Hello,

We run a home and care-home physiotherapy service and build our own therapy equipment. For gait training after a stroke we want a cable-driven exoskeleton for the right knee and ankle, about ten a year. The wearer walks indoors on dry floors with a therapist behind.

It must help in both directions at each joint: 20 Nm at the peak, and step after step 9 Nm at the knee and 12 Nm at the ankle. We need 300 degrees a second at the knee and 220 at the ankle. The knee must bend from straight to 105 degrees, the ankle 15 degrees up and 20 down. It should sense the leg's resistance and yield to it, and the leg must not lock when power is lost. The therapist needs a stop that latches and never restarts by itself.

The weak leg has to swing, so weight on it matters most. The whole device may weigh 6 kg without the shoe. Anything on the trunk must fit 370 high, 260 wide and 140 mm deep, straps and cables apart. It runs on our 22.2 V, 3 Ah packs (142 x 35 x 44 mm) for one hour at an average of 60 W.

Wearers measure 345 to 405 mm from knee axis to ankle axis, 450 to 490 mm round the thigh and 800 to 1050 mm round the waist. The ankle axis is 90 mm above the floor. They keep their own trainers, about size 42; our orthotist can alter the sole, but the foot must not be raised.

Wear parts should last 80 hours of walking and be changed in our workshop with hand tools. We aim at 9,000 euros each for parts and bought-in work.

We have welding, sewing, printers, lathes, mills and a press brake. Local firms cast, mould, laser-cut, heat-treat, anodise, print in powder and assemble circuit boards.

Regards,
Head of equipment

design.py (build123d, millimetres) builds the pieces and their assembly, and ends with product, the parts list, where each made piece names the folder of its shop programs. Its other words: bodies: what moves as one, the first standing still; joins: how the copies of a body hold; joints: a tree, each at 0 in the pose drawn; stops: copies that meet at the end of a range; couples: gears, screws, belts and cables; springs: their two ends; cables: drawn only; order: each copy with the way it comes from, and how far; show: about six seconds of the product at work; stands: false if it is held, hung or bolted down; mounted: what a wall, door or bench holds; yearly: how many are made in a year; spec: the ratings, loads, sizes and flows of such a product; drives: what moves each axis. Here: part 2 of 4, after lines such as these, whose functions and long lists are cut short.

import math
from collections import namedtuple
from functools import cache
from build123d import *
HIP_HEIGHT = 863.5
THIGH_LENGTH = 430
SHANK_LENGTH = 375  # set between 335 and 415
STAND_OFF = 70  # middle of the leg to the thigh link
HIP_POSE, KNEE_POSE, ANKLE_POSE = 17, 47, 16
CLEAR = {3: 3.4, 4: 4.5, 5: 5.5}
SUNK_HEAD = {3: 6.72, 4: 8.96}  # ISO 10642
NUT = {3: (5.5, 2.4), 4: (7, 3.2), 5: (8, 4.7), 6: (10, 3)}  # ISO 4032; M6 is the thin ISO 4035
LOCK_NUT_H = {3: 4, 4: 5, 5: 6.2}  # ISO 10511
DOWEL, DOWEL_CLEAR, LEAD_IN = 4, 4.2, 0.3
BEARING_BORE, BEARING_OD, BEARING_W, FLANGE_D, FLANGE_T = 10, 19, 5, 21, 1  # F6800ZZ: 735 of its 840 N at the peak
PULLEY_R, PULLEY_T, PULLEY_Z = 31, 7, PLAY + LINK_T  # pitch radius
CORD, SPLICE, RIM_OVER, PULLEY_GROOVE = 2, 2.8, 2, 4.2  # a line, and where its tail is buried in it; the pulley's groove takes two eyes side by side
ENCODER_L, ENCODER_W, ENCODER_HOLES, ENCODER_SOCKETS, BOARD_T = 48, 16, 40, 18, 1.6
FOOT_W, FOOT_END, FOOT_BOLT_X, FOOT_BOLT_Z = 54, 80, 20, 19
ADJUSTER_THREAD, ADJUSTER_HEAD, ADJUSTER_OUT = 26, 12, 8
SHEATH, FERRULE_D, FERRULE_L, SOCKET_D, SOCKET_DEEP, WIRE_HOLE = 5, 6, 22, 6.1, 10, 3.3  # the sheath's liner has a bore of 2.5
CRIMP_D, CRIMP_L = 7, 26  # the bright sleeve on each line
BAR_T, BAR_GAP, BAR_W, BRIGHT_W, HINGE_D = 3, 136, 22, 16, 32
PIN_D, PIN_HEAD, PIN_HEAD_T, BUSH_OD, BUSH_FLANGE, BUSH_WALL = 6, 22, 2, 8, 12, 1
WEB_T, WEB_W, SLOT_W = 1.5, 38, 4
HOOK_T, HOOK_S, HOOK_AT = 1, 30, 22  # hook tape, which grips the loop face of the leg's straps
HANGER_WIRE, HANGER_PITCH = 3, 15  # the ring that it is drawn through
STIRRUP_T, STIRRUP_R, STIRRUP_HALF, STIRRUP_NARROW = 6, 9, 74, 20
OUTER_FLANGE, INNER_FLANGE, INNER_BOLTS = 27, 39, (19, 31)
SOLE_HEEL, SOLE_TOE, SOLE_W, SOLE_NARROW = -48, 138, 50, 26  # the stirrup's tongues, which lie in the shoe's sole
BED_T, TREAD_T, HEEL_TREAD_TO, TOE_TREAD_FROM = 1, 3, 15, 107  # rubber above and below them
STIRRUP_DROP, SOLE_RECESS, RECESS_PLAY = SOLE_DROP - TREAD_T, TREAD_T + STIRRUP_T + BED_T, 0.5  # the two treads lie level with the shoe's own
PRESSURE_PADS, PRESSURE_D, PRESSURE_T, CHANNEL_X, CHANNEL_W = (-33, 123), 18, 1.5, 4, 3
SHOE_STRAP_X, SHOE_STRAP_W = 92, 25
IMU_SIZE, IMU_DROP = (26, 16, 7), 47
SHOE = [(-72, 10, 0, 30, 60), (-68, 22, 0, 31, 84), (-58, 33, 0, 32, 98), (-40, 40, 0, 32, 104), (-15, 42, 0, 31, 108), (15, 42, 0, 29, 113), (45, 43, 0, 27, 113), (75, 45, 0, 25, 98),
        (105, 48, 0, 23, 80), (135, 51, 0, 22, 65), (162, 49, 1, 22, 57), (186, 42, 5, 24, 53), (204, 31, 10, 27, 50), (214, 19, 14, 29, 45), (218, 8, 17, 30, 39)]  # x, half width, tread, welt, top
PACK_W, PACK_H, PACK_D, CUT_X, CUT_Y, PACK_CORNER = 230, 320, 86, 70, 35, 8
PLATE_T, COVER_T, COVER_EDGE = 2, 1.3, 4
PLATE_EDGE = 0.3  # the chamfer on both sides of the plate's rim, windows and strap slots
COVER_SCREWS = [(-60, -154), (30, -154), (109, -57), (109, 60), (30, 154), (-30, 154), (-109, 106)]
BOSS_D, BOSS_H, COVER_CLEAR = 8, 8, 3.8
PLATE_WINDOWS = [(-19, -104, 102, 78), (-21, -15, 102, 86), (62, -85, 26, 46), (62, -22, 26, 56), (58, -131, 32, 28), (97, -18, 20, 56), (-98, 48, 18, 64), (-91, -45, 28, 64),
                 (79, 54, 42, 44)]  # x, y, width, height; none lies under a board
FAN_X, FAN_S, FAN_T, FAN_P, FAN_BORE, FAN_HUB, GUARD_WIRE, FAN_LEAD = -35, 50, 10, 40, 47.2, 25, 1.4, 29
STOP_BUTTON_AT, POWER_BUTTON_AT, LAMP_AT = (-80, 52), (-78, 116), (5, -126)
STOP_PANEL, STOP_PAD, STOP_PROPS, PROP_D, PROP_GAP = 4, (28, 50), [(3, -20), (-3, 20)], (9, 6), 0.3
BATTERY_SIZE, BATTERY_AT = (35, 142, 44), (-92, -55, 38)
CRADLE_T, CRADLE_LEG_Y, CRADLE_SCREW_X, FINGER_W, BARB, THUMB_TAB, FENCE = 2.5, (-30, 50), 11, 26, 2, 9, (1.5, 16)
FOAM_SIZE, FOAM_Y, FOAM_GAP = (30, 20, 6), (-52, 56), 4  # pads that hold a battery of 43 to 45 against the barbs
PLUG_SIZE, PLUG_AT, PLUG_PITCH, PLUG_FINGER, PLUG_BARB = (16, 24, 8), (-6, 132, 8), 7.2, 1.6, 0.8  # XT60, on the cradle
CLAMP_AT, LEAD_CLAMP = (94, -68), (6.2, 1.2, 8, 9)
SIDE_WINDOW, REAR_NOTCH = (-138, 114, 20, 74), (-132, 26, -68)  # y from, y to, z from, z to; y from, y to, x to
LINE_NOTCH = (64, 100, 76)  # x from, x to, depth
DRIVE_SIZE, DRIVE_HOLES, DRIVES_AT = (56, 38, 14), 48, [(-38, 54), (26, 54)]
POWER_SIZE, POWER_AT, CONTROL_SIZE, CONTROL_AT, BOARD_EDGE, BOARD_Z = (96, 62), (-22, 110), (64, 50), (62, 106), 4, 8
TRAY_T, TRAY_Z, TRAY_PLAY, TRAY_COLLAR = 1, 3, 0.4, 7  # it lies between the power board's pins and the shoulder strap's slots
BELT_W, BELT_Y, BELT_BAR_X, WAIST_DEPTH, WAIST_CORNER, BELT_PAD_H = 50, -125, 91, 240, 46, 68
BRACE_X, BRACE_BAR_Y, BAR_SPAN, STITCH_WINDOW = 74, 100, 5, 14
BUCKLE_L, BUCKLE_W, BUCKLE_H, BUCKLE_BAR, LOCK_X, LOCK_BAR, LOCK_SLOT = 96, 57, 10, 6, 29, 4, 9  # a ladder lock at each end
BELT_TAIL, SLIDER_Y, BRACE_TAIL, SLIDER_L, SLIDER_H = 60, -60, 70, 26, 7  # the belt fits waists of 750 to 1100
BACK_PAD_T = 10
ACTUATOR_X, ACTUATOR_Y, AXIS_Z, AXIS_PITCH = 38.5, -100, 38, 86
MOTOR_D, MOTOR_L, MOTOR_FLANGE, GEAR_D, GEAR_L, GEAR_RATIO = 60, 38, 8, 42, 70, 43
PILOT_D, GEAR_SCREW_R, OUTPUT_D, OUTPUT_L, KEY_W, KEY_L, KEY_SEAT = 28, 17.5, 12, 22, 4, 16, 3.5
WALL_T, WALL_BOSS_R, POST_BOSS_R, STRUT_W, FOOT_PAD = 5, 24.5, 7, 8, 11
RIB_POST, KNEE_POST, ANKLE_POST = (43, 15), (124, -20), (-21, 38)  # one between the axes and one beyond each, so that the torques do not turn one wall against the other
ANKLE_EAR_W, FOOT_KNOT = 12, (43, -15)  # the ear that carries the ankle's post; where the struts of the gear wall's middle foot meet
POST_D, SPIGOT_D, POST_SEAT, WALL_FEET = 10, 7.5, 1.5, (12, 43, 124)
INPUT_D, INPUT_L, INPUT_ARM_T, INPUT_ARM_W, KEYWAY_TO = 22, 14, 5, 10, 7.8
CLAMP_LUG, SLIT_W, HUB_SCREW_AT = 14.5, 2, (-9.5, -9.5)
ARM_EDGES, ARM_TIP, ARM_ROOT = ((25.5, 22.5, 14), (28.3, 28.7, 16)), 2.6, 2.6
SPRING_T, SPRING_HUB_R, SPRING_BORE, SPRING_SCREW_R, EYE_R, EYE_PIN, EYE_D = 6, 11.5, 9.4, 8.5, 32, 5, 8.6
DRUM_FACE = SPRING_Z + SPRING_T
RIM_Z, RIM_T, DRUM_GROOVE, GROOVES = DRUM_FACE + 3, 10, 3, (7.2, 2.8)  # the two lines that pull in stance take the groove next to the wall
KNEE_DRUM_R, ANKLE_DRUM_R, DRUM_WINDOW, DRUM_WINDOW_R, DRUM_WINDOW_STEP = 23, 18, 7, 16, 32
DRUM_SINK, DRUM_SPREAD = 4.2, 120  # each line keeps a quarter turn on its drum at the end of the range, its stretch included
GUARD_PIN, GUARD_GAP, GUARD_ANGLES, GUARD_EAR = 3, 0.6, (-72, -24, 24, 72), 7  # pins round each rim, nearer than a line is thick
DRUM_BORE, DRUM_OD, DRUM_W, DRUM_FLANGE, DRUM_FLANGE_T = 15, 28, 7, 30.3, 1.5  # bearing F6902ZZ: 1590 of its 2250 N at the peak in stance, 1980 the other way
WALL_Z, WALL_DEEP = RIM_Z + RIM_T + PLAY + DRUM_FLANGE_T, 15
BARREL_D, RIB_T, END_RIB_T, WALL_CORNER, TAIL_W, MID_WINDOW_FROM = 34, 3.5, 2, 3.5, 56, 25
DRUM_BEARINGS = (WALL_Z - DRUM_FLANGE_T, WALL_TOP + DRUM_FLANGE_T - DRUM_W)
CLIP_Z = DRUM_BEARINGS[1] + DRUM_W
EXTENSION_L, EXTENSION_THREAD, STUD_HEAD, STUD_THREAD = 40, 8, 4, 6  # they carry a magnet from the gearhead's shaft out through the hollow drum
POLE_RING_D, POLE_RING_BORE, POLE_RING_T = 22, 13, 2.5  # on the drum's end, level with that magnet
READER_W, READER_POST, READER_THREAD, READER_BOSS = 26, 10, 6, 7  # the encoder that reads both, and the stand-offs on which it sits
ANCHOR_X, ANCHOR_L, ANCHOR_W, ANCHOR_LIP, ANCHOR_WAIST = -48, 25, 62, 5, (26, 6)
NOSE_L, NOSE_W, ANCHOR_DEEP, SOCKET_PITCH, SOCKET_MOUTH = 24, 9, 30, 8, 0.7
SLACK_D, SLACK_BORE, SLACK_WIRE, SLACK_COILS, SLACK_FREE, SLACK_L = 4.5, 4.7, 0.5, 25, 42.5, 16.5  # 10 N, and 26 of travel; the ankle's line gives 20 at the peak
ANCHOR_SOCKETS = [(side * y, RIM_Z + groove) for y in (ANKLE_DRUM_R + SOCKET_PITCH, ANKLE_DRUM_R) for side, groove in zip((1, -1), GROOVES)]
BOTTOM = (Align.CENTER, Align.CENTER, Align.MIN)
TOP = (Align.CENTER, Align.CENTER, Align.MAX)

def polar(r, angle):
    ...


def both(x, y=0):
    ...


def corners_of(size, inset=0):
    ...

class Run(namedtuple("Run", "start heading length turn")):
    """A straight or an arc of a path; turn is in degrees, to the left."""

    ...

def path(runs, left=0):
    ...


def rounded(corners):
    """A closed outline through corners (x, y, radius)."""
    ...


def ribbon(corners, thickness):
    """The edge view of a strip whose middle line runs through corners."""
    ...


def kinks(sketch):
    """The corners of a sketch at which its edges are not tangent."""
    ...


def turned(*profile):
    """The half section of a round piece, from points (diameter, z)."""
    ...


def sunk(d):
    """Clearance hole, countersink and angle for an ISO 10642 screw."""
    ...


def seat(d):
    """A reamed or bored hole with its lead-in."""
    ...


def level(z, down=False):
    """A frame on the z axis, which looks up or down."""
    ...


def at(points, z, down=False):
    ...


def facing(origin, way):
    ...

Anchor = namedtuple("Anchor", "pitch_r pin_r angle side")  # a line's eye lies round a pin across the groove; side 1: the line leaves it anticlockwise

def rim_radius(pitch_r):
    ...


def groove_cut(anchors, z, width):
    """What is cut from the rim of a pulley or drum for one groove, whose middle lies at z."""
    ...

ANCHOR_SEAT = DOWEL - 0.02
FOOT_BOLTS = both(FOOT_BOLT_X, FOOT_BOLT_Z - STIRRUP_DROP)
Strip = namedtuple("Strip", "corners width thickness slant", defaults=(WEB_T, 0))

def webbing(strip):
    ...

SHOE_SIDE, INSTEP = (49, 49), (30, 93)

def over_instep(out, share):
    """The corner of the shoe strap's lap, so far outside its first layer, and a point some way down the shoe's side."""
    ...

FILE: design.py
# ---------------------------------------------------------------- foot piece: x forward, y inward, z up from the stirrup's underside

STIRRUP_CORNER = 4


def stirrup_plan(outer, inner, corner):
    """Wide at the outer end and narrow at the inner one, with a tongue under the heel and a long one under the ball of the foot."""
    def half(side, tip):
        return [(side * FOOT_W / 2, outer, corner), (side * FOOT_W / 2, -SOLE_W / 2, 12), (tip, -SOLE_NARROW / 2, 10), (tip, SOLE_NARROW / 2, 10), (side * STIRRUP_NARROW / 2, SOLE_W / 2, 12), (side * STIRRUP_NARROW / 2, inner, corner)]

    return rounded(half(1, SOLE_TOE) + half(-1, SOLE_HEEL)[::-1])


@cache
def make_stirrup():
    """The outer arm, in torsion, and the long tongue bring the ankle's torque to the shoe; they also bear the wearer who leans on the toes-up stop."""
    side, bend = STIRRUP_HALF - STIRRUP_T / 2, STIRRUP_R + STIRRUP_T / 2
    with BuildPart() as stirrup:
        section = ribbon([(-side, OUTER_FLANGE), (-side, STIRRUP_T / 2, bend), (side, STIRRUP_T / 2, bend), (side, INNER_FLANGE)], STIRRUP_T)
        extrude(Plane.YZ * section, amount=SOLE_TOE + 1, both=True)
        extrude(stirrup_plan(-2 * side, 2 * side, 0), amount=INNER_FLANGE, dir=(0, 0, 1), mode=Mode.INTERSECT)
        fillet([e for e in stirrup.edges().filter_by(Axis.Y) if e.center().Z > OUTER_FLANGE - 1], STIRRUP_CORNER)
        with Locations([facing((x, -STIRRUP_HALF, FOOT_BOLT_Z), (0, -1, 0)) for x, _ in FOOT_BOLTS]):
            Cylinder(CLEAR[5] / 2, STIRRUP_T, align=TOP, mode=Mode.SUBTRACT)
        with Locations([facing((0, STIRRUP_HALF, z), (0, 1, 0)) for z in INNER_BOLTS]):
            Cylinder(CLEAR[4] / 2, STIRRUP_T, align=TOP, mode=Mode.SUBTRACT)
    return stirrup.part


def sole_rubber(rear, front, thickness):
    """Sheet rubber, cut to the outline of the tongues."""
    with BuildPart(mode=Mode.PRIVATE) as sheet:
        with BuildSketch():
            add(stirrup_plan(-STIRRUP_HALF, STIRRUP_HALF, 0))
            with Locations(((rear + front) / 2, 0)):
                Rectangle(front - rear, SOLE_W, mode=Mode.INTERSECT)
        extrude(amount=thickness, dir=(0, 0, 1))
    return sheet.part


@cache
def make_heel_tread():
    return sole_rubber(SOLE_HEEL - 1, HEEL_TREAD_TO, TREAD_T)


@cache
def make_toe_tread():
    return sole_rubber(TOE_TREAD_FROM, SOLE_TOE + 1, TREAD_T)


@cache
def make_shoe_bed():
    """It grips the floor of the recess in the sole. The pressure pads stand proud of it, each over a tread, and their leads lie in its channels."""
    with BuildPart() as bed:
        add(sole_rubber(SOLE_HEEL - 1, SOLE_TOE + 1, BED_T))
        with BuildSketch():
            for x in PRESSURE_PADS:
                turn = math.copysign(CHANNEL_X, x)
                add(ribbon([(turn, -SOLE_W), (turn, 0, CHANNEL_W), (x, 0)], CHANNEL_W))
                with Locations((x, 0)):
                    Circle(PRESSURE_D / 2 + 0.5)
        extrude(amount=BED_T, both=True, mode=Mode.SUBTRACT)
    return bed.part


# ---------------------------------------------------------------- actuators

AXES = [(AXIS_PITCH, 0), (0, 0)]  # knee, ankle
WEB_POSTS = [KNEE_POST, ANKLE_POST]
POSTS = [RIB_POST, *WEB_POSTS]
GEAR_SCREWS = [polar(GEAR_SCREW_R, 45 + 90 * k) for k in range(4)]
READER_SCREWS = both(ENCODER_HOLES / 2)
DRUM_RADII = [KNEE_DRUM_R, ANKLE_DRUM_R]
GUARDS = [(axis, Vector(*axis) + polar(rim_radius(r) + GUARD_GAP + GUARD_PIN / 2, angle)) for axis, r in zip(AXES, DRUM_RADII) for angle in GUARD_ANGLES]
GUARD_PINS = [pin for _, pin in GUARDS]
WALL_END = ANCHOR_X + ANCHOR_LIP
ANCHOR_SCREWS = [(WALL_END + 7, side * 8) for side in (-1, 1)]
FOOT_THREAD, SPIGOT_SEAT, GUARD_SEAT = 8.5, POST_SEAT + 0.3, GUARD_PIN - 0.02


def on_axes(points):
    return [Vector(*axis) + Vector(*p) for axis in AXES for p in points]


def wall_feet(top):
    with BuildSketch(mode=Mode.PRIVATE) as feet:
        with Locations([(x, -AXIS_Z) for x in WALL_FEET]):
            Rectangle(FOOT_PAD, AXIS_Z - top, align=(Align.CENTER, Align.MIN))
    return feet.sketch


def struts(end, roots, width=STRUT_W):
    """A bar with round ends from each of the roots to one point."""
    with BuildSketch(mode=Mode.PRIVATE) as bars:
        for root in roots:
            SlotCenterPoint((Vector(*end) + Vector(*root)) / 2, end, width)
    return bars.sketch


FOOT_HOLES = [facing((x, -AXIS_Z, WALL_T / 2), (0, -1, 0)) for x in WALL_FEET]


@cache
def make_gear_wall():
    """Two bosses, tied to the posts by struts, on three feet."""
    with BuildPart() as plate:
        with BuildSketch() as outline:
            with Locations(AXES):
                Circle(WALL_BOSS_R)
            with Locations(RIB_POST, KNEE_POST):
                Circle(POST_BOSS_R)
            add([struts(RIB_POST, AXES), struts(FOOT_KNOT, AXES), struts(KNEE_POST, AXES[:1]), struts(ANKLE_POST, AXES[1:], ANKLE_EAR_W)])
            add(wall_feet(16))
            fillet([v for v in kinks(outline) if v.Y > 1 - AXIS_Z], 2.2)
        extrude(amount=WALL_T, dir=(0, 0, 1))
        with Locations(at(AXES, WALL_T), at(AXES, 0, down=True)):
            CounterSinkHole(**seat(PILOT_D))
        with Locations(at(POSTS, WALL_T)):
            CounterBoreHole(CLEAR[4] / 2, SPIGOT_D / 2, SPIGOT_SEAT)
        with Locations(FOOT_HOLES):
            Cylinder(3 / 2, FOOT_THREAD, align=TOP, mode=Mode.SUBTRACT)
        with Locations(on_axes(GEAR_SCREWS)):
            Hole(CLEAR[4] / 2)
    return plate.part


def closed_corners(sketch):
    """With every inside corner rounded, as a cutter leaves it."""
    with BuildSketch(mode=Mode.PRIVATE) as shape:
        add(sketch)
        offset(amount=WALL_CORNER)
        offset(amount=-WALL_CORNER)
    return shape.sketch


@cache
def rib_outline():
    """The deep part of the bearing wall: two barrels, and two ribs that join them and run on to the sheath block."""
    with BuildSketch(mode=Mode.PRIVATE) as outline:
        with Locations((WALL_END, 0)):
            Rectangle(AXIS_PITCH - WALL_END, BARREL_D, align=(Align.MIN, Align.CENTER))
        with Locations((WALL_END + END_RIB_T, 0)):
            Rectangle(AXIS_PITCH - WALL_END, BARREL_D - 2 * RIB_T, align=(Align.MIN, Align.CENTER), mode=Mode.SUBTRACT)
        with Locations(AXES):
            Circle(BARREL_D / 2)
        with Locations(RIB_POST):
            Circle(POST_D / 2)
        with Locations(on_axes(READER_SCREWS)):
            Circle(READER_BOSS / 2)
    return closed_corners(outline.sketch)


@cache
def web_outline():
    """The thin part: feet, ears for the guard pins and the two outer posts, and the seat of the sheath block."""
    with BuildSketch(mode=Mode.PRIVATE) as outline:
        add(Face(rib_outline().face().outer_wire()))
        with Locations(KNEE_POST):
            Circle(POST_BOSS_R)
        add([struts(KNEE_POST, AXES[:1]), struts(ANKLE_POST, [(ANKLE_POST[0], 0)], ANKLE_EAR_W)])
        add(wall_feet(BARREL_D / 2 - 1))
        add(rounded([(WALL_END, -TAIL_W / 2, 2), (WALL_END + 7, -TAIL_W / 2, 6), (-BARREL_D / 4, -BARREL_D / 2 + 1, 0), (-BARREL_D / 4, BARREL_D / 2 - 1, 0), (WALL_END + 7, TAIL_W / 2, 6), (WALL_END, TAIL_W / 2, 2)]))
        for axis, pin in GUARDS:
            SlotCenterPoint((Vector(*axis) + pin) / 2, pin, GUARD_EAR)
    return closed_corners(outline.sketch)


@cache
def wall_window():
    """Between the barrels, clear of the ankle drum's guard pins."""
    with BuildSketch(mode=Mode.PRIVATE) as window:
        add(Face(rib_outline().face().inner_wires().sort_by(Axis.X)[-1]))
        with Locations((MID_WINDOW_FROM, 0)):
            Rectangle(AXIS_PITCH, BARREL_D, align=(Align.MIN, Align.CENTER), mode=Mode.INTERSECT)
        fillet(kinks(window), WALL_CORNER)
    return window.sketch


DRUM_SEAT = DRUM_OD - 0.02  # N7


@cache
def make_bearing_wall():
    """One piece from the sheath block to both drums' bearings, so that the lines' pull is closed within it."""
    with BuildPart() as wall:
        extrude(web_outline(), amount=WALL_T, dir=(0, 0, 1))
        extrude(rib_outline(), amount=WALL_DEEP, dir=(0, 0, 1))
        extrude(wall_window(), amount=WALL_T, dir=(0, 0, 1), mode=Mode.SUBTRACT)
        with Locations(at(AXES, WALL_DEEP), at(AXES, 0, down=True)):
            CounterSinkHole(**seat(DRUM_SEAT))
        with Locations(at(POSTS, 0, down=True)):
            CounterBoreHole(CLEAR[4] / 2, SPIGOT_D / 2, SPIGOT_SEAT)
        with Locations(FOOT_HOLES):
            Cylinder(3 / 2, FOOT_THREAD, align=TOP, mode=Mode.SUBTRACT)
        with Locations(at(on_axes(READER_SCREWS), WALL_DEEP)):
            Cylinder(3 / 2, FOOT_THREAD, align=TOP, mode=Mode.SUBTRACT)
        with Locations(GUARD_PINS):
            Hole(GUARD_SEAT / 2)
        with Locations(ANCHOR_SCREWS):
            Hole(CLEAR[4] / 2)
    return wall.part


POST_L, POST_THREAD = WALL_Z - WALL_T + 2 * POST_SEAT, 10
POST_END = [(SPIGOT_D - 0.65, 0), (SPIGOT_D - 0.05, LEAD_IN), (SPIGOT_D - 0.05, POST_SEAT), (POST_D, POST_SEAT)]


@cache
def make_frame_post():
    with BuildPart() as post:
        revolve(turned((0, 0), *POST_END, *[(d, POST_L - z) for d, z in reversed(POST_END)], (0, POST_L)), axis=Axis.Z)
        with Locations(level(POST_L), level(0, down=True)):
            Cylinder(4 / 2, POST_THREAD, align=TOP, mode=Mode.SUBTRACT)
    return post.part


SOCKETS = [(y, z - WALL_Z) for y, z in ANCHOR_SOCKETS]


@cache
def make_pack_sheath_block():
    """Two noses guide the four ferrules through the whole travel of their springs; its lip bears on the end of the bearing wall. x across, y along the shafts, z up from the lip's underside."""
    with BuildPart() as block:
        (_, near), (_, far), outer, inner = *SOCKETS[:2], ANCHOR_W / 2, ANCHOR_WAIST[0] / 2
        near, far, waist = near - NOSE_W / 2, far - NOSE_W / 2, -ANCHOR_WAIST[1]
        outline = [(outer, 0, 0), (outer, near, 4), (inner + 3, near, 3), (inner - 2, waist, 5.2), (-inner, waist, 5.2), (-inner, far, 2), (-outer, far, 4), (-outer, 0, 0)]
        extrude(rounded(outline), amount=ANCHOR_L, dir=(0, 0, 1))
        Box(ANCHOR_W, WALL_T, ANCHOR_LIP, align=(Align.CENTER, Align.MIN, Align.MIN))
        with BuildSketch():
            with Locations([(Vector(*knee) + Vector(*ankle)) / 2 for knee, ankle in zip(SOCKETS, SOCKETS[2:])]):
                SlotCenterToCenter(SOCKET_PITCH, NOSE_W)
        extrude(amount=-NOSE_L)
        with Locations(at(SOCKETS, -NOSE_L, down=True)):
            Hole(WIRE_HOLE / 2)
            Cylinder(SLACK_BORE / 2, ANCHOR_DEEP + SLACK_L, align=TOP, mode=Mode.SUBTRACT)
            CounterSinkHole(SOCKET_D / 2, SOCKET_D / 2 + SOCKET_MOUTH, ANCHOR_DEEP, 90)
        with Locations([facing((y, 0, x - ANCHOR_X), (0, 1, 0)) for x, y in ANCHOR_SCREWS]):
            Hole(4 / 2)
    return block.part


@cache
def make_slack_spring():
    """The line's preload holds the ferrule on its step against this spring; when the partner line stretches, it pushes the sheath out and takes up the slack."""
    with BuildPart() as spring:
        Cylinder(SLACK_D / 2, SLACK_L, align=BOTTOM)
        Hole(SLACK_D / 2 - SLACK_WIRE)
    return spring.part


EYES = both(EYE_R)
SPRING_SCREWS = [polar(SPRING_SCREW_R, angle) for angle in (140, 320)]
SPRING_DOWELS = [polar(SPRING_SCREW_R, angle) for angle in (90, 270)]
EYE_BORE, PIN_SEAT, SPRING_DOWEL_BORE = EYE_PIN + 0.03, EYE_PIN - 0.03, DOWEL + 0.01


def arm_edge(side):
    """The inner or outer edge of an arm, clockwise from its eye; the last arc runs on into the hub."""
    runs, here = [], Vector(EYE_R + side * ARM_TIP / 2, 0)
    for k, (radius, turn) in enumerate(zip(ARM_EDGES[side > 0], (90, 90, 150))):
        runs.append(Run(here, -90 - 90 * k, radius * math.radians(turn), -turn))
        here = runs[-1].at(1)
    return runs


@cache
def make_series_spring():
    """Two spiral arms, each widest where it is bent most."""
    inner, outer = arm_edge(-1), arm_edge(1)
    with BuildPart() as spring:
        with BuildSketch(mode=Mode.PRIVATE) as arm:
            make_face([*path(inner), *path(outer), Edge.make_line(inner[0].start, outer[0].start), Edge.make_line(inner[-1].at(1), outer[-1].at(1))])
            with Locations(EYES[0]):
                Circle(EYE_D / 2)
        with BuildSketch() as outline:
            Circle(SPRING_HUB_R)
            with PolarLocations(0, 2):
                add(arm.sketch)
            fillet(kinks(outline), ARM_ROOT)
            Circle(SPRING_BORE / 2, mode=Mode.SUBTRACT)
        extrude(amount=SPRING_T, dir=(0, 0, 1))
        with Locations(EYES):
            Hole(EYE_BORE / 2)
        with Locations(SPRING_DOWELS):
            Hole(SPRING_DOWEL_BORE / 2)
        with Locations(at(SPRING_SCREWS, 0, down=True)):
            CounterSinkHole(**sunk(3))
    return spring.part


HUB_SCREW = facing((INPUT_D / 2, *HUB_SCREW_AT), (1, 0, 0))


@cache
def input_boss():
    half = INPUT_D / 2
    return rounded([(half, half, half), (-half, half, half), (-half, -CLAMP_LUG, 1), (half, -CLAMP_LUG, 1)][::-1])


@cache
def input_arms():
    with BuildSketch(mode=Mode.PRIVATE) as outline:
        add(input_boss())
        SlotCenterToCenter(2 * EYE_R, INPUT_ARM_W)
        fillet(kinks(outline), 6)
    return outline.sketch


@cache
def make_input_hub():
    """Slit and clamped on the gearhead's shaft, so that the key (DIN 6885, 4 x 4) has no play to work in; its two pins drive the eyes of the spring."""
    with BuildPart() as hub:
        extrude(input_arms(), amount=INPUT_ARM_T, dir=(0, 0, -1))
        extrude(input_boss(), amount=INPUT_L, dir=(0, 0, -1))
        with Locations(level(-INPUT_L, down=True)):
            CounterSinkHole(**seat(OUTPUT_D))
        Box(KEY_W, KEYWAY_TO, INPUT_L, align=(Align.CENTER, Align.MIN, Align.MAX), mode=Mode.SUBTRACT)
        Box(SLIT_W, CLAMP_LUG, INPUT_L, align=(Align.CENTER, Align.MAX, Align.MAX), mode=Mode.SUBTRACT)
        with Locations(EYES):
            Hole(PIN_SEAT / 2)
        with Locations(HUB_SCREW):
            CounterBoreHole(5 / 2, CLEAR[5] / 2, INPUT_D / 2)
    return hub.part


DRUM_BACK, DRUM_END = RIM_Z + RIM_T, OUTPUT_L + EXTENSION_L + STUD_HEAD
DRUM_BOSS, DRUM_SHOULDER, DRUM_CORE, DRUM_HOLE_DEEP, POLE_RING_SEAT = 2 * SPRING_HUB_R, 18.5, 10, 6.5, POLE_RING_BORE - 0.04
DRUM_WINDOWS = [polar(DRUM_WINDOW_R, middle + DRUM_WINDOW_STEP * (k - (count - 1) / 2)) for middle, count in ((90, 2), (-90, 5)) for k in range(count)]
SHAFT_GROOVE = (14.3, 1.1)  # DIN 471 15
POLE_RING_Z = DRUM_END - POLE_RING_T
DRUM_SHAFT = [(POLE_RING_SEAT - 2 * LEAD_IN, DRUM_END), (POLE_RING_SEAT, DRUM_END - LEAD_IN), (POLE_RING_SEAT, POLE_RING_Z), (DRUM_BORE - 1, POLE_RING_Z), (DRUM_BORE, POLE_RING_Z - 0.5), (DRUM_BORE, DRUM_BEARINGS[0]),
              (DRUM_SHOULDER, DRUM_BEARINGS[0]), (DRUM_SHOULDER, DRUM_BACK)]


def drum_anchors(pitch_r):
    """One for each groove."""
    return [Anchor(pitch_r, pitch_r - DRUM_SINK, -90 - side * DRUM_SPREAD, side) for side in (1, -1)]


def drum_pins(pitch_r):
    return [polar(anchor.pin_r, anchor.angle) for anchor in drum_anchors(pitch_r)]


def drum(pitch_r):
    """The rim, and the hollow shaft on which it runs in its own two bearings; each anchor pin passes under the other groove."""
    rim, (root, width) = 2 * rim_radius(pitch_r), SHAFT_GROOVE
    with BuildPart(mode=Mode.PRIVATE) as wheel:
        revolve(turned((DRUM_CORE, DRUM_END), *DRUM_SHAFT, (rim, DRUM_BACK), (rim, RIM_Z), (DRUM_BOSS, RIM_Z), (DRUM_BOSS, DRUM_FACE), (DRUM_CORE, DRUM_FACE)), axis=Axis.Z)
        revolve(turned((root, CLIP_Z), (DRUM_BORE, CLIP_Z), (DRUM_BORE, CLIP_Z + width), (root, CLIP_Z + width)), axis=Axis.Z, mode=Mode.SUBTRACT)
        for anchor, groove in zip(drum_anchors(pitch_r), GROOVES):
            add(groove_cut([anchor], RIM_Z + groove, DRUM_GROOVE), mode=Mode.SUBTRACT)
        with Locations(at(drum_pins(pitch_r), DRUM_BACK)):
            Hole(ANCHOR_SEAT / 2, RIM_T)
        for points, d in ((SPRING_SCREWS, 3), (SPRING_DOWELS, DOWEL)):
            with Locations(at(points, DRUM_FACE)):
                Cylinder(d / 2, DRUM_HOLE_DEEP, align=BOTTOM, mode=Mode.SUBTRACT)
    return wheel.part


@cache
def make_knee_drum():
    with BuildPart() as wheel:
        add(drum(KNEE_DRUM_R))
        with Locations(DRUM_WINDOWS):
            Hole(DRUM_WINDOW / 2)
    return wheel.part


@cache
def make_ankle_drum():
    return drum(ANKLE_DRUM_R)


# ---------------------------------------------------------------- pack

FANS_AT = [(FAN_X, ACTUATOR_Y + x) for x, _ in AXES]
FAN_SCREWS = [(x + u, y + v) for x, y in FANS_AT for u, v in corners_of((FAN_P, FAN_P))]
FRAME_SCREWS = [(ACTUATOR_X + z + WALL_T / 2, ACTUATOR_Y + x) for z in (0, WALL_Z) for x in WALL_FEET]
CRADLE_FEET = [(x, y) for y in CRADLE_LEG_Y for x, _ in both(CRADLE_SCREW_X)]
CRADLE_SCREWS = [(BATTERY_AT[0] + x, BATTERY_AT[1] + y) for x, y in CRADLE_FEET]
DRIVE_SCREWS = [(x + u, y) for x, y in DRIVES_AT for u, _ in both(DRIVE_HOLES / 2)]
BOARD_SCREWS = [(x + u, y + v) for size, (x, y) in ((POWER_SIZE, POWER_AT), (CONTROL_SIZE, CONTROL_AT)) for u, v in corners_of(size, BOARD_EDGE)]
STANDOFF_D = 4.2
CLAMP_SCREW = (CLAMP_AT[0] + LEAD_CLAMP[3], CLAMP_AT[1])
CLINCH_NUTS = DRIVE_SCREWS + [CLAMP_SCREW]


def pack_outline(inset=0):
    """Upright sides, with the two upper corners cut off."""
    w, h, slope = PACK_W / 2 - inset, PACK_H / 2 - inset, math.atan2(CUT_Y, CUT_X)
    half = [(w, -h), (w, PACK_H / 2 - CUT_Y - inset * math.tan(math.pi / 4 - slope / 2)), (PACK_W / 2 - CUT_X - inset * math.tan(slope / 2), h)]
    return rounded([(x, y, PACK_CORNER - inset) for x, y in half + [(-x, y) for x, y in reversed(half)]])


@cache
def plate_outline():
    """With its windows, and a slot on each side of the bar round which a strap is sewn."""
    with BuildSketch(mode=Mode.PRIVATE) as outline:
        add(pack_outline())
        for x, y, w, h in PLATE_WINDOWS:
            with Locations((x, y)):
                RectangleRounded(w, h, 8, mode=Mode.SUBTRACT)
        for along, width in ((-SLOT_W / 2, SLOT_W), (BAR_SPAN + STITCH_WINDOW / 2, STITCH_WINDOW)):
            with Locations(both(BELT_BAR_X + along, BELT_Y)):
                RectangleRounded(width, BELT_W + 3, 1.5, mode=Mode.SUBTRACT)
            with Locations(both(BRACE_X, BRACE_BAR_Y + along)):
                RectangleRounded(BELT_W + 3, width, 1.5, mode=Mode.SUBTRACT)
    return outline.sketch


@cache
def make_back_plate():
    with BuildPart() as plate:
        extrude(plate_outline(), amount=PLATE_T, dir=(0, 0, -1))
        chamfer(plate.faces().filter_by(Axis.Z).edges(), PLATE_EDGE)
        with Locations(COVER_SCREWS):
            Hole(COVER_CLEAR / 2)
        with Locations(FRAME_SCREWS + CRADLE_SCREWS):
            Hole(CLEAR[3] / 2)
        with Locations(BOARD_SCREWS + CLINCH_NUTS):
            Hole(STANDOFF_D / 2)
    return plate.part


@cache
def make_back_pad():
    half = [(86, -146, 12), (86, -96, 8), (104, -96, 8), (104, 90, 20)]
    with BuildPart() as pad:
        with BuildSketch():
            add(rounded([(x - 4, y, r) for x, y, r in half] + [(4 - x, y, r) for x, y, r in reversed(half)]))
            with Locations(FRAME_SCREWS + CRADLE_SCREWS + DRIVE_SCREWS):
                Circle(5, mode=Mode.SUBTRACT)
        extrude(amount=-BACK_PAD_T)
    return pad.part


@cache
def make_pack_cover():
    inside = PACK_D - COVER_T
    with BuildPart() as cover:
        extrude(pack_outline(), amount=PACK_D, dir=(0, 0, 1))
        fillet(cover.edges().group_by(Axis.Z)[-1], COVER_EDGE)
        with BuildPart(mode=Mode.SUBTRACT) as room:
            extrude(pack_outline(COVER_T), amount=inside, dir=(0, 0, 1))
            fillet(room.edges().group_by(Axis.Z)[-1], COVER_EDGE - COVER_T)
        with Locations(COVER_SCREWS):
            Cylinder(BOSS_D / 2 + 1, BOSS_H, align=BOTTOM)
            Cylinder(2, BOSS_H, align=BOTTOM, mode=Mode.SUBTRACT)
        with Locations(at(FAN_SCREWS, PACK_D)):
            Cylinder(BOSS_D / 2, BOSS_H - 1, align=TOP)
            Cylinder(2, BOSS_H, align=TOP, mode=Mode.SUBTRACT)
        with Locations((*STOP_BUTTON_AT, PACK_D)):  # a pad on two props takes a blow on the stop button to the back plate
            Box(*STOP_PAD, STOP_PANEL, align=TOP)
            with Locations(STOP_PROPS):
                Cone(PROP_D[1] / 2, PROP_D[0] / 2, PACK_D - PROP_GAP, align=TOP)
        with BuildSketch(Plane.XY.offset(PACK_D)):
            with Locations(FANS_AT):
                Circle(FAN_BORE / 2)
            with Locations([(x, y - FAN_LEAD) for x, y in FANS_AT]):
                Circle(2)  # the fans' leads
            for point, d in ((STOP_BUTTON_AT, 16.2), (POWER_BUTTON_AT, 12.2), (LAMP_AT, 8.2)):
                with Locations(point):
                    Circle(d / 2)
        extrude(amount=-STOP_PANEL, mode=Mode.SUBTRACT)
        y0, y1, z0, z1 = SIDE_WINDOW
        window = rounded([(y0, z0, 6), (y1, z0, 6), (y1, z1 - 24, 6), (y1 - 24, z1, 6), (y0, z1, 6)])
        extrude(Plane.YZ.offset(-PACK_W / 2) * window, amount=COVER_T, dir=(1, 0, 0), mode=Mode.SUBTRACT)
        y0, y1, x1 = REAR_NOTCH
        with BuildSketch(Plane.XY.offset(z1 - 1)):
            with Locations((x1, (y0 + y1) / 2)):
                RectangleRounded(PACK_W / 2, y1 - y0, 4, align=(Align.MAX, Align.CENTER))
        extrude(amount=PACK_D, mode=Mode.SUBTRACT)
        x0, x1, deep = LINE_NOTCH
        with BuildSketch(Plane.XZ.offset(PACK_H / 2)):
            with Locations(((x0 + x1) / 2, 0)):
                RectangleRounded(x1 - x0, 2 * deep, 5)
        extrude(amount=-COVER_T, mode=Mode.SUBTRACT)
    return cover.part


CRADLE_Z = BATTERY_AT[2] - FOAM_GAP

@cache
def make_battery_cradle():
    """A bed on two legs. The battery stands on its lower wall and snaps in between two fingers with thumb tabs; its plug pulls straight out of a clip further up. z = 0 on the bed."""
    w, l, h = BATTERY_SIZE[0] + 0.6, BATTERY_SIZE[1] + 1, BATTERY_SIZE[2] + FOAM_GAP
    with BuildPart() as cradle:
        with BuildSketch():
            RectangleRounded(w + 2 * CRADLE_T, l + 2 * CRADLE_T, 3)
            with Locations((0, sum(CRADLE_LEG_Y) / 2)):
                RectangleRounded(w - 14, CRADLE_LEG_Y[1] - CRADLE_LEG_Y[0] - 14, 4, mode=Mode.SUBTRACT)
        extrude(amount=-CRADLE_T)
        with Locations((-w / 2 - CRADLE_T, 0, -CRADLE_T)):  # a fence between the side window and the motors' bells
            Box(FENCE[0], l - 1, FENCE[1], align=(Align.MIN, Align.CENTER, Align.MAX))
        with BuildSketch():
            RectangleRounded(w + 2 * CRADLE_T, l + 2 * CRADLE_T, 3)
            Rectangle(w, l, mode=Mode.SUBTRACT)
        extrude(amount=FOAM_GAP + 6)
        with Locations((0, -(l + CRADLE_T) / 2, 0)):
            Box(w, CRADLE_T, h - 4, align=BOTTOM)
        with BuildSketch(Plane.XZ):
            Polygon((w / 2, 0), (w / 2 + CRADLE_T, 0), (w / 2 + CRADLE_T, h + THUMB_TAB), (w / 2 + 0.7, h + THUMB_TAB), (w / 2 + 0.7, h + 3.6), (w / 2 - 0.3 - BARB, h + 0.6), (w / 2 - 0.3 - BARB, h), (w / 2, h), align=None)
            mirror(about=Plane.YZ)
        extrude(amount=FINGER_W / 2, both=True)
        with Locations([(0, y, -CRADLE_T) for y in CRADLE_LEG_Y]):
            Box(2 * CRADLE_SCREW_X, CRADLE_T, CRADLE_Z - CRADLE_T, align=TOP)
        (x, y, z), (wide, long, _) = PLUG_AT, (size + 0.3 for size in PLUG_SIZE)
        end, top, tip = y + long / 2 + CRADLE_T, z + PLUG_SIZE[2], PLUG_SIZE[0] / 2 - PLUG_BARB
        with Locations((x, l / 2)):
            Box(wide + 4, end - l / 2, CRADLE_T, align=(Align.CENTER, Align.MIN, Align.MAX))
            Box(CRADLE_T, end - l / 2, 4 * CRADLE_T, align=(Align.CENTER, Align.MIN, Align.MAX))
        with Locations((x, y)):
            Box(CRADLE_T, long, z, align=BOTTOM)
        with Locations([(x, y + side * (long + CRADLE_T) / 2) for side in (-1, 1)]):
            Box(wide, CRADLE_T, z + 1.5, align=BOTTOM)
        with BuildSketch(Plane((x, y, 0), x_dir=(1, 0, 0), z_dir=(0, -1, 0))):
            Polygon((wide / 2, 0), (wide / 2 + PLUG_FINGER, 0), (wide / 2 + PLUG_FINGER, top + 3), (wide / 2 + 0.3, top + 3), (tip, top + PLUG_BARB + 0.3), (tip, top + PLUG_BARB), (wide / 2, top - 0.15), align=None)
            mirror(about=Plane.YZ)
        extrude(amount=long / 4, both=True)
        with Locations(at(CRADLE_FEET, -CRADLE_Z)):
            Cylinder(BOSS_D / 2, CRADLE_Z - CRADLE_T, align=BOTTOM)
            Cylinder(2, BOSS_H, align=BOTTOM, mode=Mode.SUBTRACT)
    return cradle.part


@cache
def make_battery_pad():
    with BuildPart() as pad:
        with BuildSketch():
            RectangleRounded(*FOAM_SIZE[:2], 2)
        extrude(amount=FOAM_SIZE[2])
    return pad.part


@cache
def make_board_tray():
    """It shuts in the solder side of the power board, and stands on four collars round the stand-offs; z = 0 on the back plate."""
    size, posts = [s + 2 * TRAY_PLAY for s in POWER_SIZE], corners_of(POWER_SIZE, BOARD_EDGE)
    with BuildPart() as tray:
        with BuildSketch(Plane.XY.offset(TRAY_Z)):
            RectangleRounded(*[s + 2 * TRAY_T for s in size], 2 + TRAY_T)
        extrude(amount=BOARD_Z + BOARD_T - TRAY_Z)
        with BuildSketch(Plane.XY.offset(TRAY_Z + TRAY_T)):
            RectangleRounded(*size, 2)
        extrude(amount=BOARD_Z, mode=Mode.SUBTRACT)
        with Locations(posts):
            Cylinder(TRAY_COLLAR / 2, BOARD_Z - TRAY_PLAY, align=BOTTOM)
            Hole(STANDOFF_D / 2 + TRAY_PLAY)
    return tray.part


def circuit_board(size):
    with BuildPart(mode=Mode.PRIVATE) as board:
        with BuildSketch():
            RectangleRounded(*size, 2)
            with Locations(corners_of(size, BOARD_EDGE)):
                Circle(3.2 / 2, mode=Mode.SUBTRACT)
        extrude(amount=BOARD_T)
    return board.part


@cache
def make_power_board():
    return circuit_board(POWER_SIZE)


@cache
def make_controller_board():
    return circuit_board(CONTROL_SIZE)


# ---------------------------------------------------------------- bought parts


def hexagon(across_flats, z=0):
    with BuildSketch(Plane.XY.offset(z), mode=Mode.PRIVATE) as shape:
        RegularPolygon(across_flats / 2, 6, major_radius=False)
    return shape.sketch


@cache
def make_button_screw(d, length):
    """ISO 7380."""
    head, high, key = 1.9 * d, 0.55 * d, {3: 2, 4: 2.5, 5: 3}[d]
    with BuildPart() as screw:
        with BuildSketch(Plane.XZ):
            with BuildLine():
                Polyline((0.39 * d, high), (0, high), (0, -length), (0.38 * d, -length), (d / 2, 0.12 * d - length), (d / 2, 0), (head / 2, 0), (head / 2, 0.15 * high))
                RadiusArc((head / 2, 0.15 * high), (0.39 * d, high), -1.1 * d)
            make_face()
        revolve(axis=Axis.Z)
        extrude(hexagon(key, high), amount=-0.7 * high, mode=Mode.SUBTRACT)
    return screw.part


@cache
def make_sunk_screw(d, length):
    """ISO 10642."""
    with BuildPart() as screw:
        revolve(turned((0, 0), (SUNK_HEAD[d], 0), (d, (d - SUNK_HEAD[d]) / 2), (d, 0.1 * d - length), (0.8 * d, -length), (0, -length)), axis=Axis.Z)
        extrude(hexagon({3: 2, 4: 2.5}[d]), amount=-0.4 * d, mode=Mode.SUBTRACT)
    return screw.part


@cache
def make_cap_screw(d, length):
    """ISO 4762."""
    with BuildPart() as screw:
        revolve(turned((0, d), (1.54 * d, d), (1.7 * d, 0.9 * d), (1.7 * d, 0), (d, 0), (d, 0.12 * d - length), (0.76 * d, -length), (0, -length)), axis=Axis.Z)
        extrude(hexagon(0.8 * d, d), amount=-0.55 * d, mode=Mode.SUBTRACT)
    return screw.part


@cache
def make_nut(d):
    flats, high = NUT[d]
    with BuildPart() as nut:
        extrude(hexagon(flats), amount=high)
        revolve(turned((d, 0), (flats, 0), (1.2 * flats, 0.08 * flats), (1.2 * flats, high - 0.08 * flats), (flats, high), (d, high)), axis=Axis.Z, mode=Mode.INTERSECT)
    return nut.part


@cache
def make_lock_nut(d):
    flats, high = NUT[d]
    with BuildPart() as nut:
        add(make_nut(d))
        revolve(turned((d, high), (0.94 * flats, high), (0.8 * flats, LOCK_NUT_H[d]), (d, LOCK_NUT_H[d])), axis=Axis.Z)
    return nut.part


@cache
def make_clinch_nut():
    with BuildPart() as nut:
        revolve(turned((3, -0.9), (STANDOFF_D, -0.9), (STANDOFF_D, 0), (6.3, 0), (6.3, 1.5), (3, 1.5)), axis=Axis.Z)
    return nut.part


@cache
def make_ring(bore, outside, high, align=BOTTOM):
    """A washer, insert, clinch stand-off, pole ring or bearing ring."""
    with BuildPart() as ring:
        Cylinder(outside / 2, high, align=align)
        Hole(bore / 2)
    return ring.part


@cache
def make_pin(d, length):
    """A dowel (ISO 2338) or disc magnet."""
    with BuildPart() as pin:
        Cylinder(d / 2, length, align=BOTTOM)
        chamfer(pin.edges().filter_by(GeomType.CIRCLE), 0.08 * min(d, length))
    return pin.part


@cache
def make_joint_bearing_outer():
    """z = 0 under the flange."""
    with BuildPart() as ring:
        revolve(turned((13.1, FLANGE_T - 0.3), (16.6, FLANGE_T - 0.3), (16.6, FLANGE_T), (FLANGE_D, FLANGE_T), (FLANGE_D, 0), (BEARING_OD, 0), (BEARING_OD, FLANGE_T - BEARING_W), (16.6, FLANGE_T - BEARING_W),
                       (16.6, FLANGE_T - BEARING_W + 0.3), (13.1, FLANGE_T - BEARING_W + 0.3)), axis=Axis.Z)
    return ring.part


def raceway(d):
    return [(d, DRUM_W / 2 + 1.2), (d - 1.6, DRUM_W / 2 + 0.4), (d - 1.6, DRUM_W / 2 - 0.4), (d, DRUM_W / 2 - 1.2)]


@cache
def make_drum_bearing_outer():
    """With its shields, and its balls as a band that runs in the inner ring's groove; z = 0 on the flange's outer face."""
    with BuildPart() as ring:
        revolve(turned((19.3, 0.3), (24, 0.3), (24, 0), (DRUM_FLANGE, 0), (DRUM_FLANGE, DRUM_FLANGE_T), (DRUM_OD, DRUM_FLANGE_T), (DRUM_OD, DRUM_W), (24, DRUM_W), (24, DRUM_W - 0.3), (19.3, DRUM_W - 0.3),
                       *raceway(19.3)), axis=Axis.Z)
    return ring.part


@cache
def make_drum_bearing_inner():
    with BuildPart() as ring:
        revolve(turned((19.2, 0), (DRUM_BORE, 0), (DRUM_BORE, DRUM_W), (19.2, DRUM_W), *raceway(19.2)), axis=Axis.Z)
    return ring.part


@cache
def make_hinge_bush():
    with BuildPart() as bush:
        revolve(turned((PIN_D, -BAR_T), (BUSH_OD - 0.4, -BAR_T), (BUSH_OD, 0.6 - BAR_T), (BUSH_OD, 0), (BUSH_FLANGE, 0), (BUSH_FLANGE, BUSH_WALL), (PIN_D + 1, BUSH_WALL), (PIN_D, BUSH_WALL / 2)), axis=Axis.Z)
    return bush.part


@cache
def make_circlip():
    """DIN 471 15 x 1, seated in its groove."""
    root, lug = SHAFT_GROOVE[0] / 2, 3.6
    with BuildPart() as clip:
        with BuildSketch():
            Circle(root + 2.2)
            with Locations([polar(root + lug / 2, -90 + side * 20) for side in (-1, 1)]):
                Circle(lug / 2)
                Circle(0.85, mode=Mode.SUBTRACT)
            Circle(root, mode=Mode.SUBTRACT)
            Rectangle(3, 2 * root, align=(Align.CENTER, Align.MAX), mode=Mode.SUBTRACT)
        extrude(amount=1)
    return clip.part


@cache
def make_key():
    with BuildPart() as key:
        with BuildSketch():
            SlotOverall(KEY_L, KEY_W)
        extrude(amount=KEY_W)
    return key.part


@cache
def make_stand_off(d, length, thread):
    """Hexagonal, male below and female above."""
    with BuildPart() as post:
        extrude(hexagon(NUT[d][0]), amount=length)
        Cylinder(d / 2, thread, align=TOP)
        with Locations(level(length)):
            Cylinder(d / 2, thread, align=TOP, mode=Mode.SUBTRACT)
    return post.part


@cache
def make_magnet_stud():
    """The magnet lies in the top of its head."""
    with BuildPart() as stud:
        extrude(hexagon(NUT[4][0]), amount=STUD_HEAD)
        Cylinder(4 / 2, STUD_THREAD, align=TOP)
    return stud.part


@cache
def make_barrel_adjuster():
    """z = 0 under its head."""
    with BuildPart() as adjuster:
        revolve(turned((3, -ADJUSTER_THREAD), (5, -ADJUSTER_THREAD), (6, 0.5 - ADJUSTER_THREAD), (6, 0), (9.5, 0), (9.5, 5), (8, 5.8), (8, ADJUSTER_HEAD), (SOCKET_D, ADJUSTER_HEAD),
                       (SOCKET_D, ADJUSTER_HEAD - SOCKET_DEEP), (3, ADJUSTER_HEAD - SOCKET_DEEP)), axis=Axis.Z)
        with PolarLocations(5, 12):
            Cylinder(0.6, 5.5, align=BOTTOM, mode=Mode.SUBTRACT)
    return adjuster.part


@cache
def make_ferrule():
    with BuildPart() as ferrule:
        revolve(turned((3, 0), (FERRULE_D, 0), (FERRULE_D, FERRULE_L), (SHEATH, FERRULE_L), (SHEATH, 1), (3, 1)), axis=Axis.Z)
    return ferrule.part


@cache
def make_line_sleeve():
    """Crimped over the end of the buried tail, which it keeps from creeping out of a slack line; it carries none of the pull."""
    with BuildPart() as sleeve:
        Cylinder(CRIMP_D / 2, CRIMP_L)
        chamfer(sleeve.edges().filter_by(GeomType.CIRCLE), 1.2)
        with BuildSketch(Plane.XZ):
            with Locations((CRIMP_D / 2, 0)):
                Circle(0.5)
        revolve(axis=Axis.Z, mode=Mode.SUBTRACT)
        Hole(CORD / 2)
    return sleeve.part


@cache
def make_encoder():
    """The chip looks down at the magnet; two keyed sockets open toward +y."""
    with BuildPart() as encoder:
        with BuildSketch():
            RectangleRounded(ENCODER_L, ENCODER_W, 2)
            with Locations(both(ENCODER_HOLES / 2)):
                Circle(3.2 / 2, mode=Mode.SUBTRACT)
        extrude(amount=BOARD_T)
        Box(5, 4.4, 1, align=TOP)
        with Locations(at(both(ENCODER_SOCKETS / 2, ENCODER_W / 2 - 2.5), BOARD_T)):
            Box(8, 5, 3, align=BOTTOM)
    return encoder.part


@cache
def make_drum_encoder():
    """One chip looks down at the magnet on the gearhead's shaft, another at the drum's pole ring; a keyed socket opens toward +y."""
    with BuildPart() as encoder:
        with BuildSketch():
            RectangleRounded(ENCODER_L, READER_W, 2)
            with Locations(READER_SCREWS):
                Circle(3.2 / 2, mode=Mode.SUBTRACT)
        extrude(amount=BOARD_T)
        Box(5, 4.4, 1, align=TOP)
        with Locations((0, -(POLE_RING_D + POLE_RING_BORE) / 4)):
            Box(6, 4.4, 2, align=TOP)
        with Locations((0, READER_W / 2 - 2.5, BOARD_T)):
            Box(8, 5, 3, align=BOTTOM)
    return encoder.part


MOTOR_FACE, MOTOR_SHAFT, MOTOR_SOCKET_Y, MOTOR_SOCKET_L = -GEAR_L, 8, 26, 8
BELL_FRONT, BELL_BACK = MOTOR_FACE - MOTOR_FLANGE - 1, MOTOR_FACE - MOTOR_L
CARRIER_BACK = -24


@cache
def make_motor_stator():
    with BuildPart() as stator:
        with Locations(level(MOTOR_FACE)):
            Cylinder(MOTOR_D / 2, MOTOR_FLANGE, align=TOP)
            Cylinder(10, MOTOR_L - 5, align=TOP)
        with BuildSketch(Plane.XY.offset(BELL_FRONT - 3)):
            Circle(25)
            with PolarLocations(19, 12):
                SlotOverall(14, 2.4, mode=Mode.SUBTRACT)
        extrude(amount=-19)
        with Locations((0, MOTOR_SOCKET_Y, MOTOR_FACE)):
            Box(18, 6, MOTOR_SOCKET_L, align=BOTTOM)
        Hole(MOTOR_SHAFT / 2 + 0.05)
    return stator.part


@cache
def make_motor_rotor():
    """The vented bell with its magnets, and the shaft that carries the first sun wheel."""
    with BuildPart() as rotor:
        revolve(turned((0, BELL_BACK), (MOTOR_D - 3, BELL_BACK), (MOTOR_D, BELL_BACK + 1.5), (MOTOR_D, BELL_FRONT), (51, BELL_FRONT), (51, BELL_BACK + 3), (MOTOR_SHAFT, BELL_BACK + 3),
                       (MOTOR_SHAFT, CARRIER_BACK - 0.3), (0, CARRIER_BACK - 0.3)), axis=Axis.Z)
        with Locations(level(BELL_BACK)):
            with PolarLocations(17, 6):
                Cylinder(5.5, 3, align=BOTTOM, mode=Mode.SUBTRACT)
    return rotor.part


@cache
def make_gearhead_housing():
    with BuildPart() as housing:
        revolve(turned((MOTOR_SHAFT + 1, MOTOR_FACE), (GEAR_D, MOTOR_FACE), (GEAR_D, -1), (GEAR_D - 2, 0), (PILOT_D - 0.02, 0), (PILOT_D - 0.02, 2.5), (PILOT_D - 1, 3), (OUTPUT_D + 0.1, 3), (OUTPUT_D + 0.1, -14),
                       (34, -14), (34, MOTOR_FACE + 8), (MOTOR_SHAFT + 1, MOTOR_FACE + 8)), axis=Axis.Z)
        with Locations(GEAR_SCREWS):
            Cylinder(4 / 2, 9, align=TOP, mode=Mode.SUBTRACT)
    return housing.part


KEY_AT = Location(Plane((0, KEY_SEAT, OUTPUT_L - 1 - KEY_L / 2), x_dir=(0, 0, 1), z_dir=(0, 1, 0)))


@cache
def make_gearhead_output():
    with BuildPart() as output:
        revolve(turned((0, CARRIER_BACK), (32, CARRIER_BACK), (32, -14.1), (OUTPUT_D, -14.1), (OUTPUT_D, OUTPUT_L - 0.5), (OUTPUT_D - 1, OUTPUT_L), (0, OUTPUT_L)), axis=Axis.Z)
        add(KEY_AT * make_key(), mode=Mode.SUBTRACT)
        with Locations(level(OUTPUT_L)):
            Cylinder(4 / 2, 10, align=TOP, mode=Mode.SUBTRACT)
    return output.part


DRIVE_PLUGS = {"phases": (-10, -13), "feedback": (10, -13), "supply": (-12, 13), "can in": (6, 13), "can out": (16, 13)}


@cache
def make_servo_drive():
    w, l, h = DRIVE_SIZE
    with BuildPart() as drive:
        with BuildSketch():
            RectangleRounded(w, l, 2)
            with Locations(both(DRIVE_HOLES / 2)):
                Circle(CLEAR[3] / 2, mode=Mode.SUBTRACT)
        extrude(amount=4)
        Box(w - 16, l, h - 6, align=BOTTOM)
        for name, point in DRIVE_PLUGS.items():
            with Locations(point):
                Box(8 if "can" in name else 15, 9, h, align=BOTTOM)
        with Locations(level(h - 6)):
            with GridLocations(4, 0, 9, 1):
                Box(1.4, 13, 5, align=BOTTOM)
    return drive.part


@cache
def make_battery():
    w, l, h = BATTERY_SIZE
    with BuildPart() as battery:
        Box(w, l, h, align=BOTTOM)
        fillet(battery.edges().filter_by(Axis.X), 5)
    return battery.part


@cache
def make_battery_plug():
    """An XT60 pair, mated."""
    with BuildPart() as plug:
        Box(*PLUG_SIZE, align=BOTTOM)
        chamfer(plug.edges().filter_by(Axis.Y).group_by(Axis.Z)[0], 2)
    return plug.part


@cache
def make_p_clip(bore, band, width, reach):
    with BuildPart() as clip:
        with BuildSketch(Plane.XZ):
            Rectangle(reach + 4, 2 * band, align=Align.MIN)
            with Locations((0, bore / 2 + band)):
                Circle(bore / 2 + band)
                Circle(bore / 2, mode=Mode.SUBTRACT)
        extrude(amount=width / 2, both=True)
        with Locations((reach, 0)):
            Hole(CLEAR[3] / 2)
    return clip.part


@cache
def make_fan_frame():
    with BuildPart() as frame:
        with BuildSketch():
            RectangleRounded(FAN_S, FAN_S, 4)
            Circle(FAN_BORE / 2, mode=Mode.SUBTRACT)
            with Locations(corners_of((FAN_P, FAN_P))):
                Circle(4.3 / 2, mode=Mode.SUBTRACT)
        extrude(amount=FAN_T)
        with BuildSketch():
            Circle(FAN_HUB / 2)
            with PolarLocations(FAN_BORE / 4 + 0.5, 3, start_angle=-90):
                Rectangle(FAN_BORE / 2, 3.8)
        extrude(amount=2)
    return frame.part


@cache
def make_fan_rotor():
    with BuildPart(mode=Mode.PRIVATE) as blade:
        with Locations(Pos(FAN_HUB / 2 + 4.5, 0, 6) * Rot(35, 0, 0)):
            Box(12, 10, 0.8)
    with BuildPart() as rotor:
        with Locations(level(2.05)):
            Cylinder(FAN_HUB / 2, FAN_T - 2.5, align=BOTTOM)
        fillet(rotor.edges().group_by(Axis.Z)[-1], 1)
        with PolarLocations(0, 7):
            add(blade.part)
        Cylinder(FAN_BORE / 2 - 0.7, FAN_T, align=BOTTOM, mode=Mode.INTERSECT)
    return rotor.part


@cache
def make_fan_guard():
    eye = math.hypot(FAN_P / 2, FAN_P / 2)
    with BuildPart() as guard:
        with BuildSketch():
            for turn in (45, 135):
                Rectangle(2 * eye, 2 * GUARD_WIRE, rotation=turn)
            with Locations(corners_of((FAN_P, FAN_P))):
                Circle(3.6)
                Circle(2, mode=Mode.SUBTRACT)
        extrude(amount=GUARD_WIRE)
        with Locations(level(1.3 * GUARD_WIRE)):
            for r in (7, 14, 21):
                Torus(r, GUARD_WIRE / 2)
    return guard.part


@cache
def make_stop_button_body():
    with BuildPart() as body:
        revolve(turned((0, -9.5), (16, -9.5), (16, 0), (20, 0), (20, 4), (18, 5), (13.4, 5), (13.4, 0), (0, 0)), axis=Axis.Z)
    return body.part


@cache
def make_stop_button_head():
    with BuildPart() as head:
        with Locations(level(13)):
            Cylinder(15, 14, align=BOTTOM)
        fillet(head.edges().group_by(Axis.Z)[-1], 7)
        fillet(head.edges().group_by(Axis.Z)[0], 1.5)
        with Locations(level(4.2)):
            Cylinder(6.65, 10, align=BOTTOM)
    return head.part


@cache
def make_stop_button_contacts():
    with BuildPart() as contacts:
        with BuildSketch(Plane.XY.offset(-9.5)):
            RectangleRounded(20, 20, 2)
        extrude(amount=-6)
        with Locations(level(-15.5)):
            Box(8.5, 17.8, 12.5, align=TOP)
        with Locations((0, -6.5, -28), (0, 6.5, -28)):
            Box(2.8, 0.5, 6, align=TOP)
    return contacts.part


@cache
def make_panel_part(d, head, high, deep):
    """A push button or lamp: a head on the panel, a threaded barrel and two tabs behind."""
    with BuildPart() as body:
        Cylinder(head / 2, high, align=BOTTOM)
        fillet(body.edges().group_by(Axis.Z)[-1], 0.4 * high)
        Cylinder(d / 2, deep - 6, align=TOP)
        Cylinder(d / 2 - 1, deep, align=TOP)
        with Locations(at(both(d / 5), -deep)):
            Box(0.5, 2.2, 5, align=TOP)
    return body.part


@cache
def make_panel_nut(d, flats):
    with BuildPart() as nut:
        extrude(hexagon(flats), amount=-3)
        Hole(d / 2)
    return nut.part


BUCKLE_MOUTH = 12


def buckle_half(length, side):
    """From the mouth to the ladder lock: a slot, the middle bar, a second slot, and the end bar that lies on the tail."""
    lock, thin = length - BUCKLE_L / 2 + LOCK_X, BUCKLE_BAR / 2
    with BuildPart(mode=Mode.PRIVATE) as half:
        with BuildSketch(Plane.XZ):
            Polygon([(side * x, z) for x, z in ((0, -BUCKLE_H / 2), (lock - 12, -BUCKLE_H / 2), (lock - 5, -thin), (length, -thin), (length, thin), (lock - 5, thin), (lock - 12, BUCKLE_H / 2), (0, BUCKLE_H / 2))][::side], align=None)
        extrude(amount=BUCKLE_W / 2, both=True)
        fillet(half.edges().filter_by(Axis.Z).group_by(Axis.X)[-(side > 0)], 3)
        for start, width in ((lock - 5, 5), (lock + LOCK_BAR, LOCK_SLOT)):
            with Locations((side * (start + width / 2), 0)):
                Box(width, BELT_W + 1, BUCKLE_H, mode=Mode.SUBTRACT)
        with Locations((side * lock, 0)):
            Cylinder(thin, BELT_W + 2, rotation=(90, 0, 0))
        with Locations((side * length, 0, thin - WEB_T)):
            Box(2 * LOCK_SLOT, BELT_W + 1, BUCKLE_H, align=BOTTOM, mode=Mode.SUBTRACT)
    return half.part


@cache
def make_buckle_socket():
    with BuildPart() as socket:
        add(buckle_half(BUCKLE_L / 2 + BUCKLE_MOUTH, -1))
        with Locations((-15, 0)):
            Box(30, 48, 6, mode=Mode.SUBTRACT)
        with Locations((-19, -BUCKLE_W / 2 - 4), (-19, BUCKLE_W / 2 + 4)):
            Cylinder(12, BUCKLE_H, mode=Mode.SUBTRACT)
    return socket.part


@cache
def make_buckle_plug():
    with BuildPart() as plug:
        add(buckle_half(BUCKLE_L / 2 - BUCKLE_MOUTH, 1))
        with BuildSketch():
            Polygon((0, 19), (0, 23.8), (-11, 23.8), (-11, 27), (-22, 26), (-28, 18), (-26, 15), (-14, 19), align=None)
            Rectangle(24, 3.5, align=(Align.MAX, Align.MIN))
            mirror(about=Plane.XZ)
        extrude(amount=2.8, both=True)
    return plug.part


@cache
def make_strap_slider():
    """Both layers of the strap pass behind its end bars and before its middle one; they are drawn straight."""
    with BuildPart() as slider:
        with BuildSketch():
            RectangleRounded(BUCKLE_W, SLIDER_L, 2)
            Rectangle(BELT_W + 1, SLIDER_L, mode=Mode.SUBTRACT)
        extrude(amount=SLIDER_H / 2, both=True)
        with Locations([(0, k * (SLIDER_L - LOCK_BAR) / 2, (-1) ** k * (SLIDER_H / 2 - 1.1)) for k in (-1, 0, 1)]):
            Box(BELT_W + 1, LOCK_BAR, 2.2)
    return slider.part


@cache
def make_hook_tape(length, width):
    with BuildPart() as tape:
        Box(length, width, HOOK_T)
    return tape.part


@cache
def make_shoe_hook_tape():
    out = (WEB_T + HOOK_T) / 2
    return webbing(Strip([(10, INSTEP[1] + out), *over_instep(out, 0.7)], SHOE_STRAP_W, HOOK_T))


@cache
def make_hanger_ring():
    """Its lower bar lies on the z axis."""
    with BuildPart() as ring:
        with BuildSketch(Plane.XZ, mode=Mode.PRIVATE) as middle:
            RectangleRounded(HANGER_PITCH, WEB_W + 3 * HANGER_WIRE, HANGER_WIRE + 1, align=(Align.MIN, Align.CENTER))
        with BuildSketch():
            Circle(HANGER_WIRE / 2)
        sweep(path=middle.sketch.wire())
    return ring.part


@cache
def make_inertial_sensor():
    with BuildPart() as sensor:
        Box(*IMU_SIZE, align=BOTTOM)
        fillet(sensor.edges().filter_by(Axis.Z), 2)
    return sensor.part


@cache
def make_pressure_pad():
    with BuildPart() as pad:
        Cylinder(PRESSURE_D / 2, PRESSURE_T, align=BOTTOM)
    return pad.part


@cache
def make_shoe():
    """The wearer's trainer. The orthotist routs its sole for the stirrup and the strap, so that it stands on its own tread over its whole width."""
    with BuildPart() as shoe:
        for x, half, tread, welt, _ in SHOE:
            with BuildSketch(Plane.YZ.offset(x)):
                with Locations((0, (tread + welt) / 2)):
                    RectangleRounded(2 * half, welt - tread, 4)
        loft()
        for x, half, _, welt, top in SHOE:
            with BuildSketch(Plane.YZ.offset(x)):
                with BuildLine():
                    side = [(half - 2, welt - 4), (0.95 * (half - 2), welt + 0.35 * (top - welt)), (0.62 * half, welt + 0.8 * (top - welt))]
                    Spline(*side, (0, top), *[(-y, z) for y, z in reversed(side)])
                    Line((2 - half, welt - 4), (half - 2, welt - 4))
                make_face()
        loft()
        with BuildSketch(Plane.XY.offset(36)):
            with Locations((-2, 0)):
                Ellipse(56, 30)
        extrude(amount=100, mode=Mode.SUBTRACT)
        with BuildSketch(Plane.XY.offset(SOLE_RECESS)):
            offset(stirrup_plan(-STIRRUP_HALF, STIRRUP_HALF, 0), amount=RECESS_PLAY)
        extrude(amount=SOLE_RECESS + 1, dir=(0, 0, -1), mode=Mode.SUBTRACT)
        with Locations((SHOE_STRAP_X, 0)):
            Box(SHOE_STRAP_W + 2 * RECESS_PLAY, 2 * STIRRUP_HALF, 2 * TREAD_T, mode=Mode.SUBTRACT)
    return shoe.part


# ---------------------------------------------------------------- places

HIP = Pos(0, 0, HIP_HEIGHT) * Rot(90, 0, 0)
KNEE = HIP * Rot(0, 0, HIP_POSE) * Pos(0, -THIGH_LENGTH, STAND_OFF)
SHANK = KNEE * Rot(0, 0, -KNEE_POSE)
ANKLE = SHANK * Pos(0, -SHANK_LENGTH, PULLEY_Z)
FOOT = ANKLE * Rot(0, 0, ANKLE_POSE)
FORKS, TONGUES = [KNEE, ANKLE], [SHANK, FOOT]
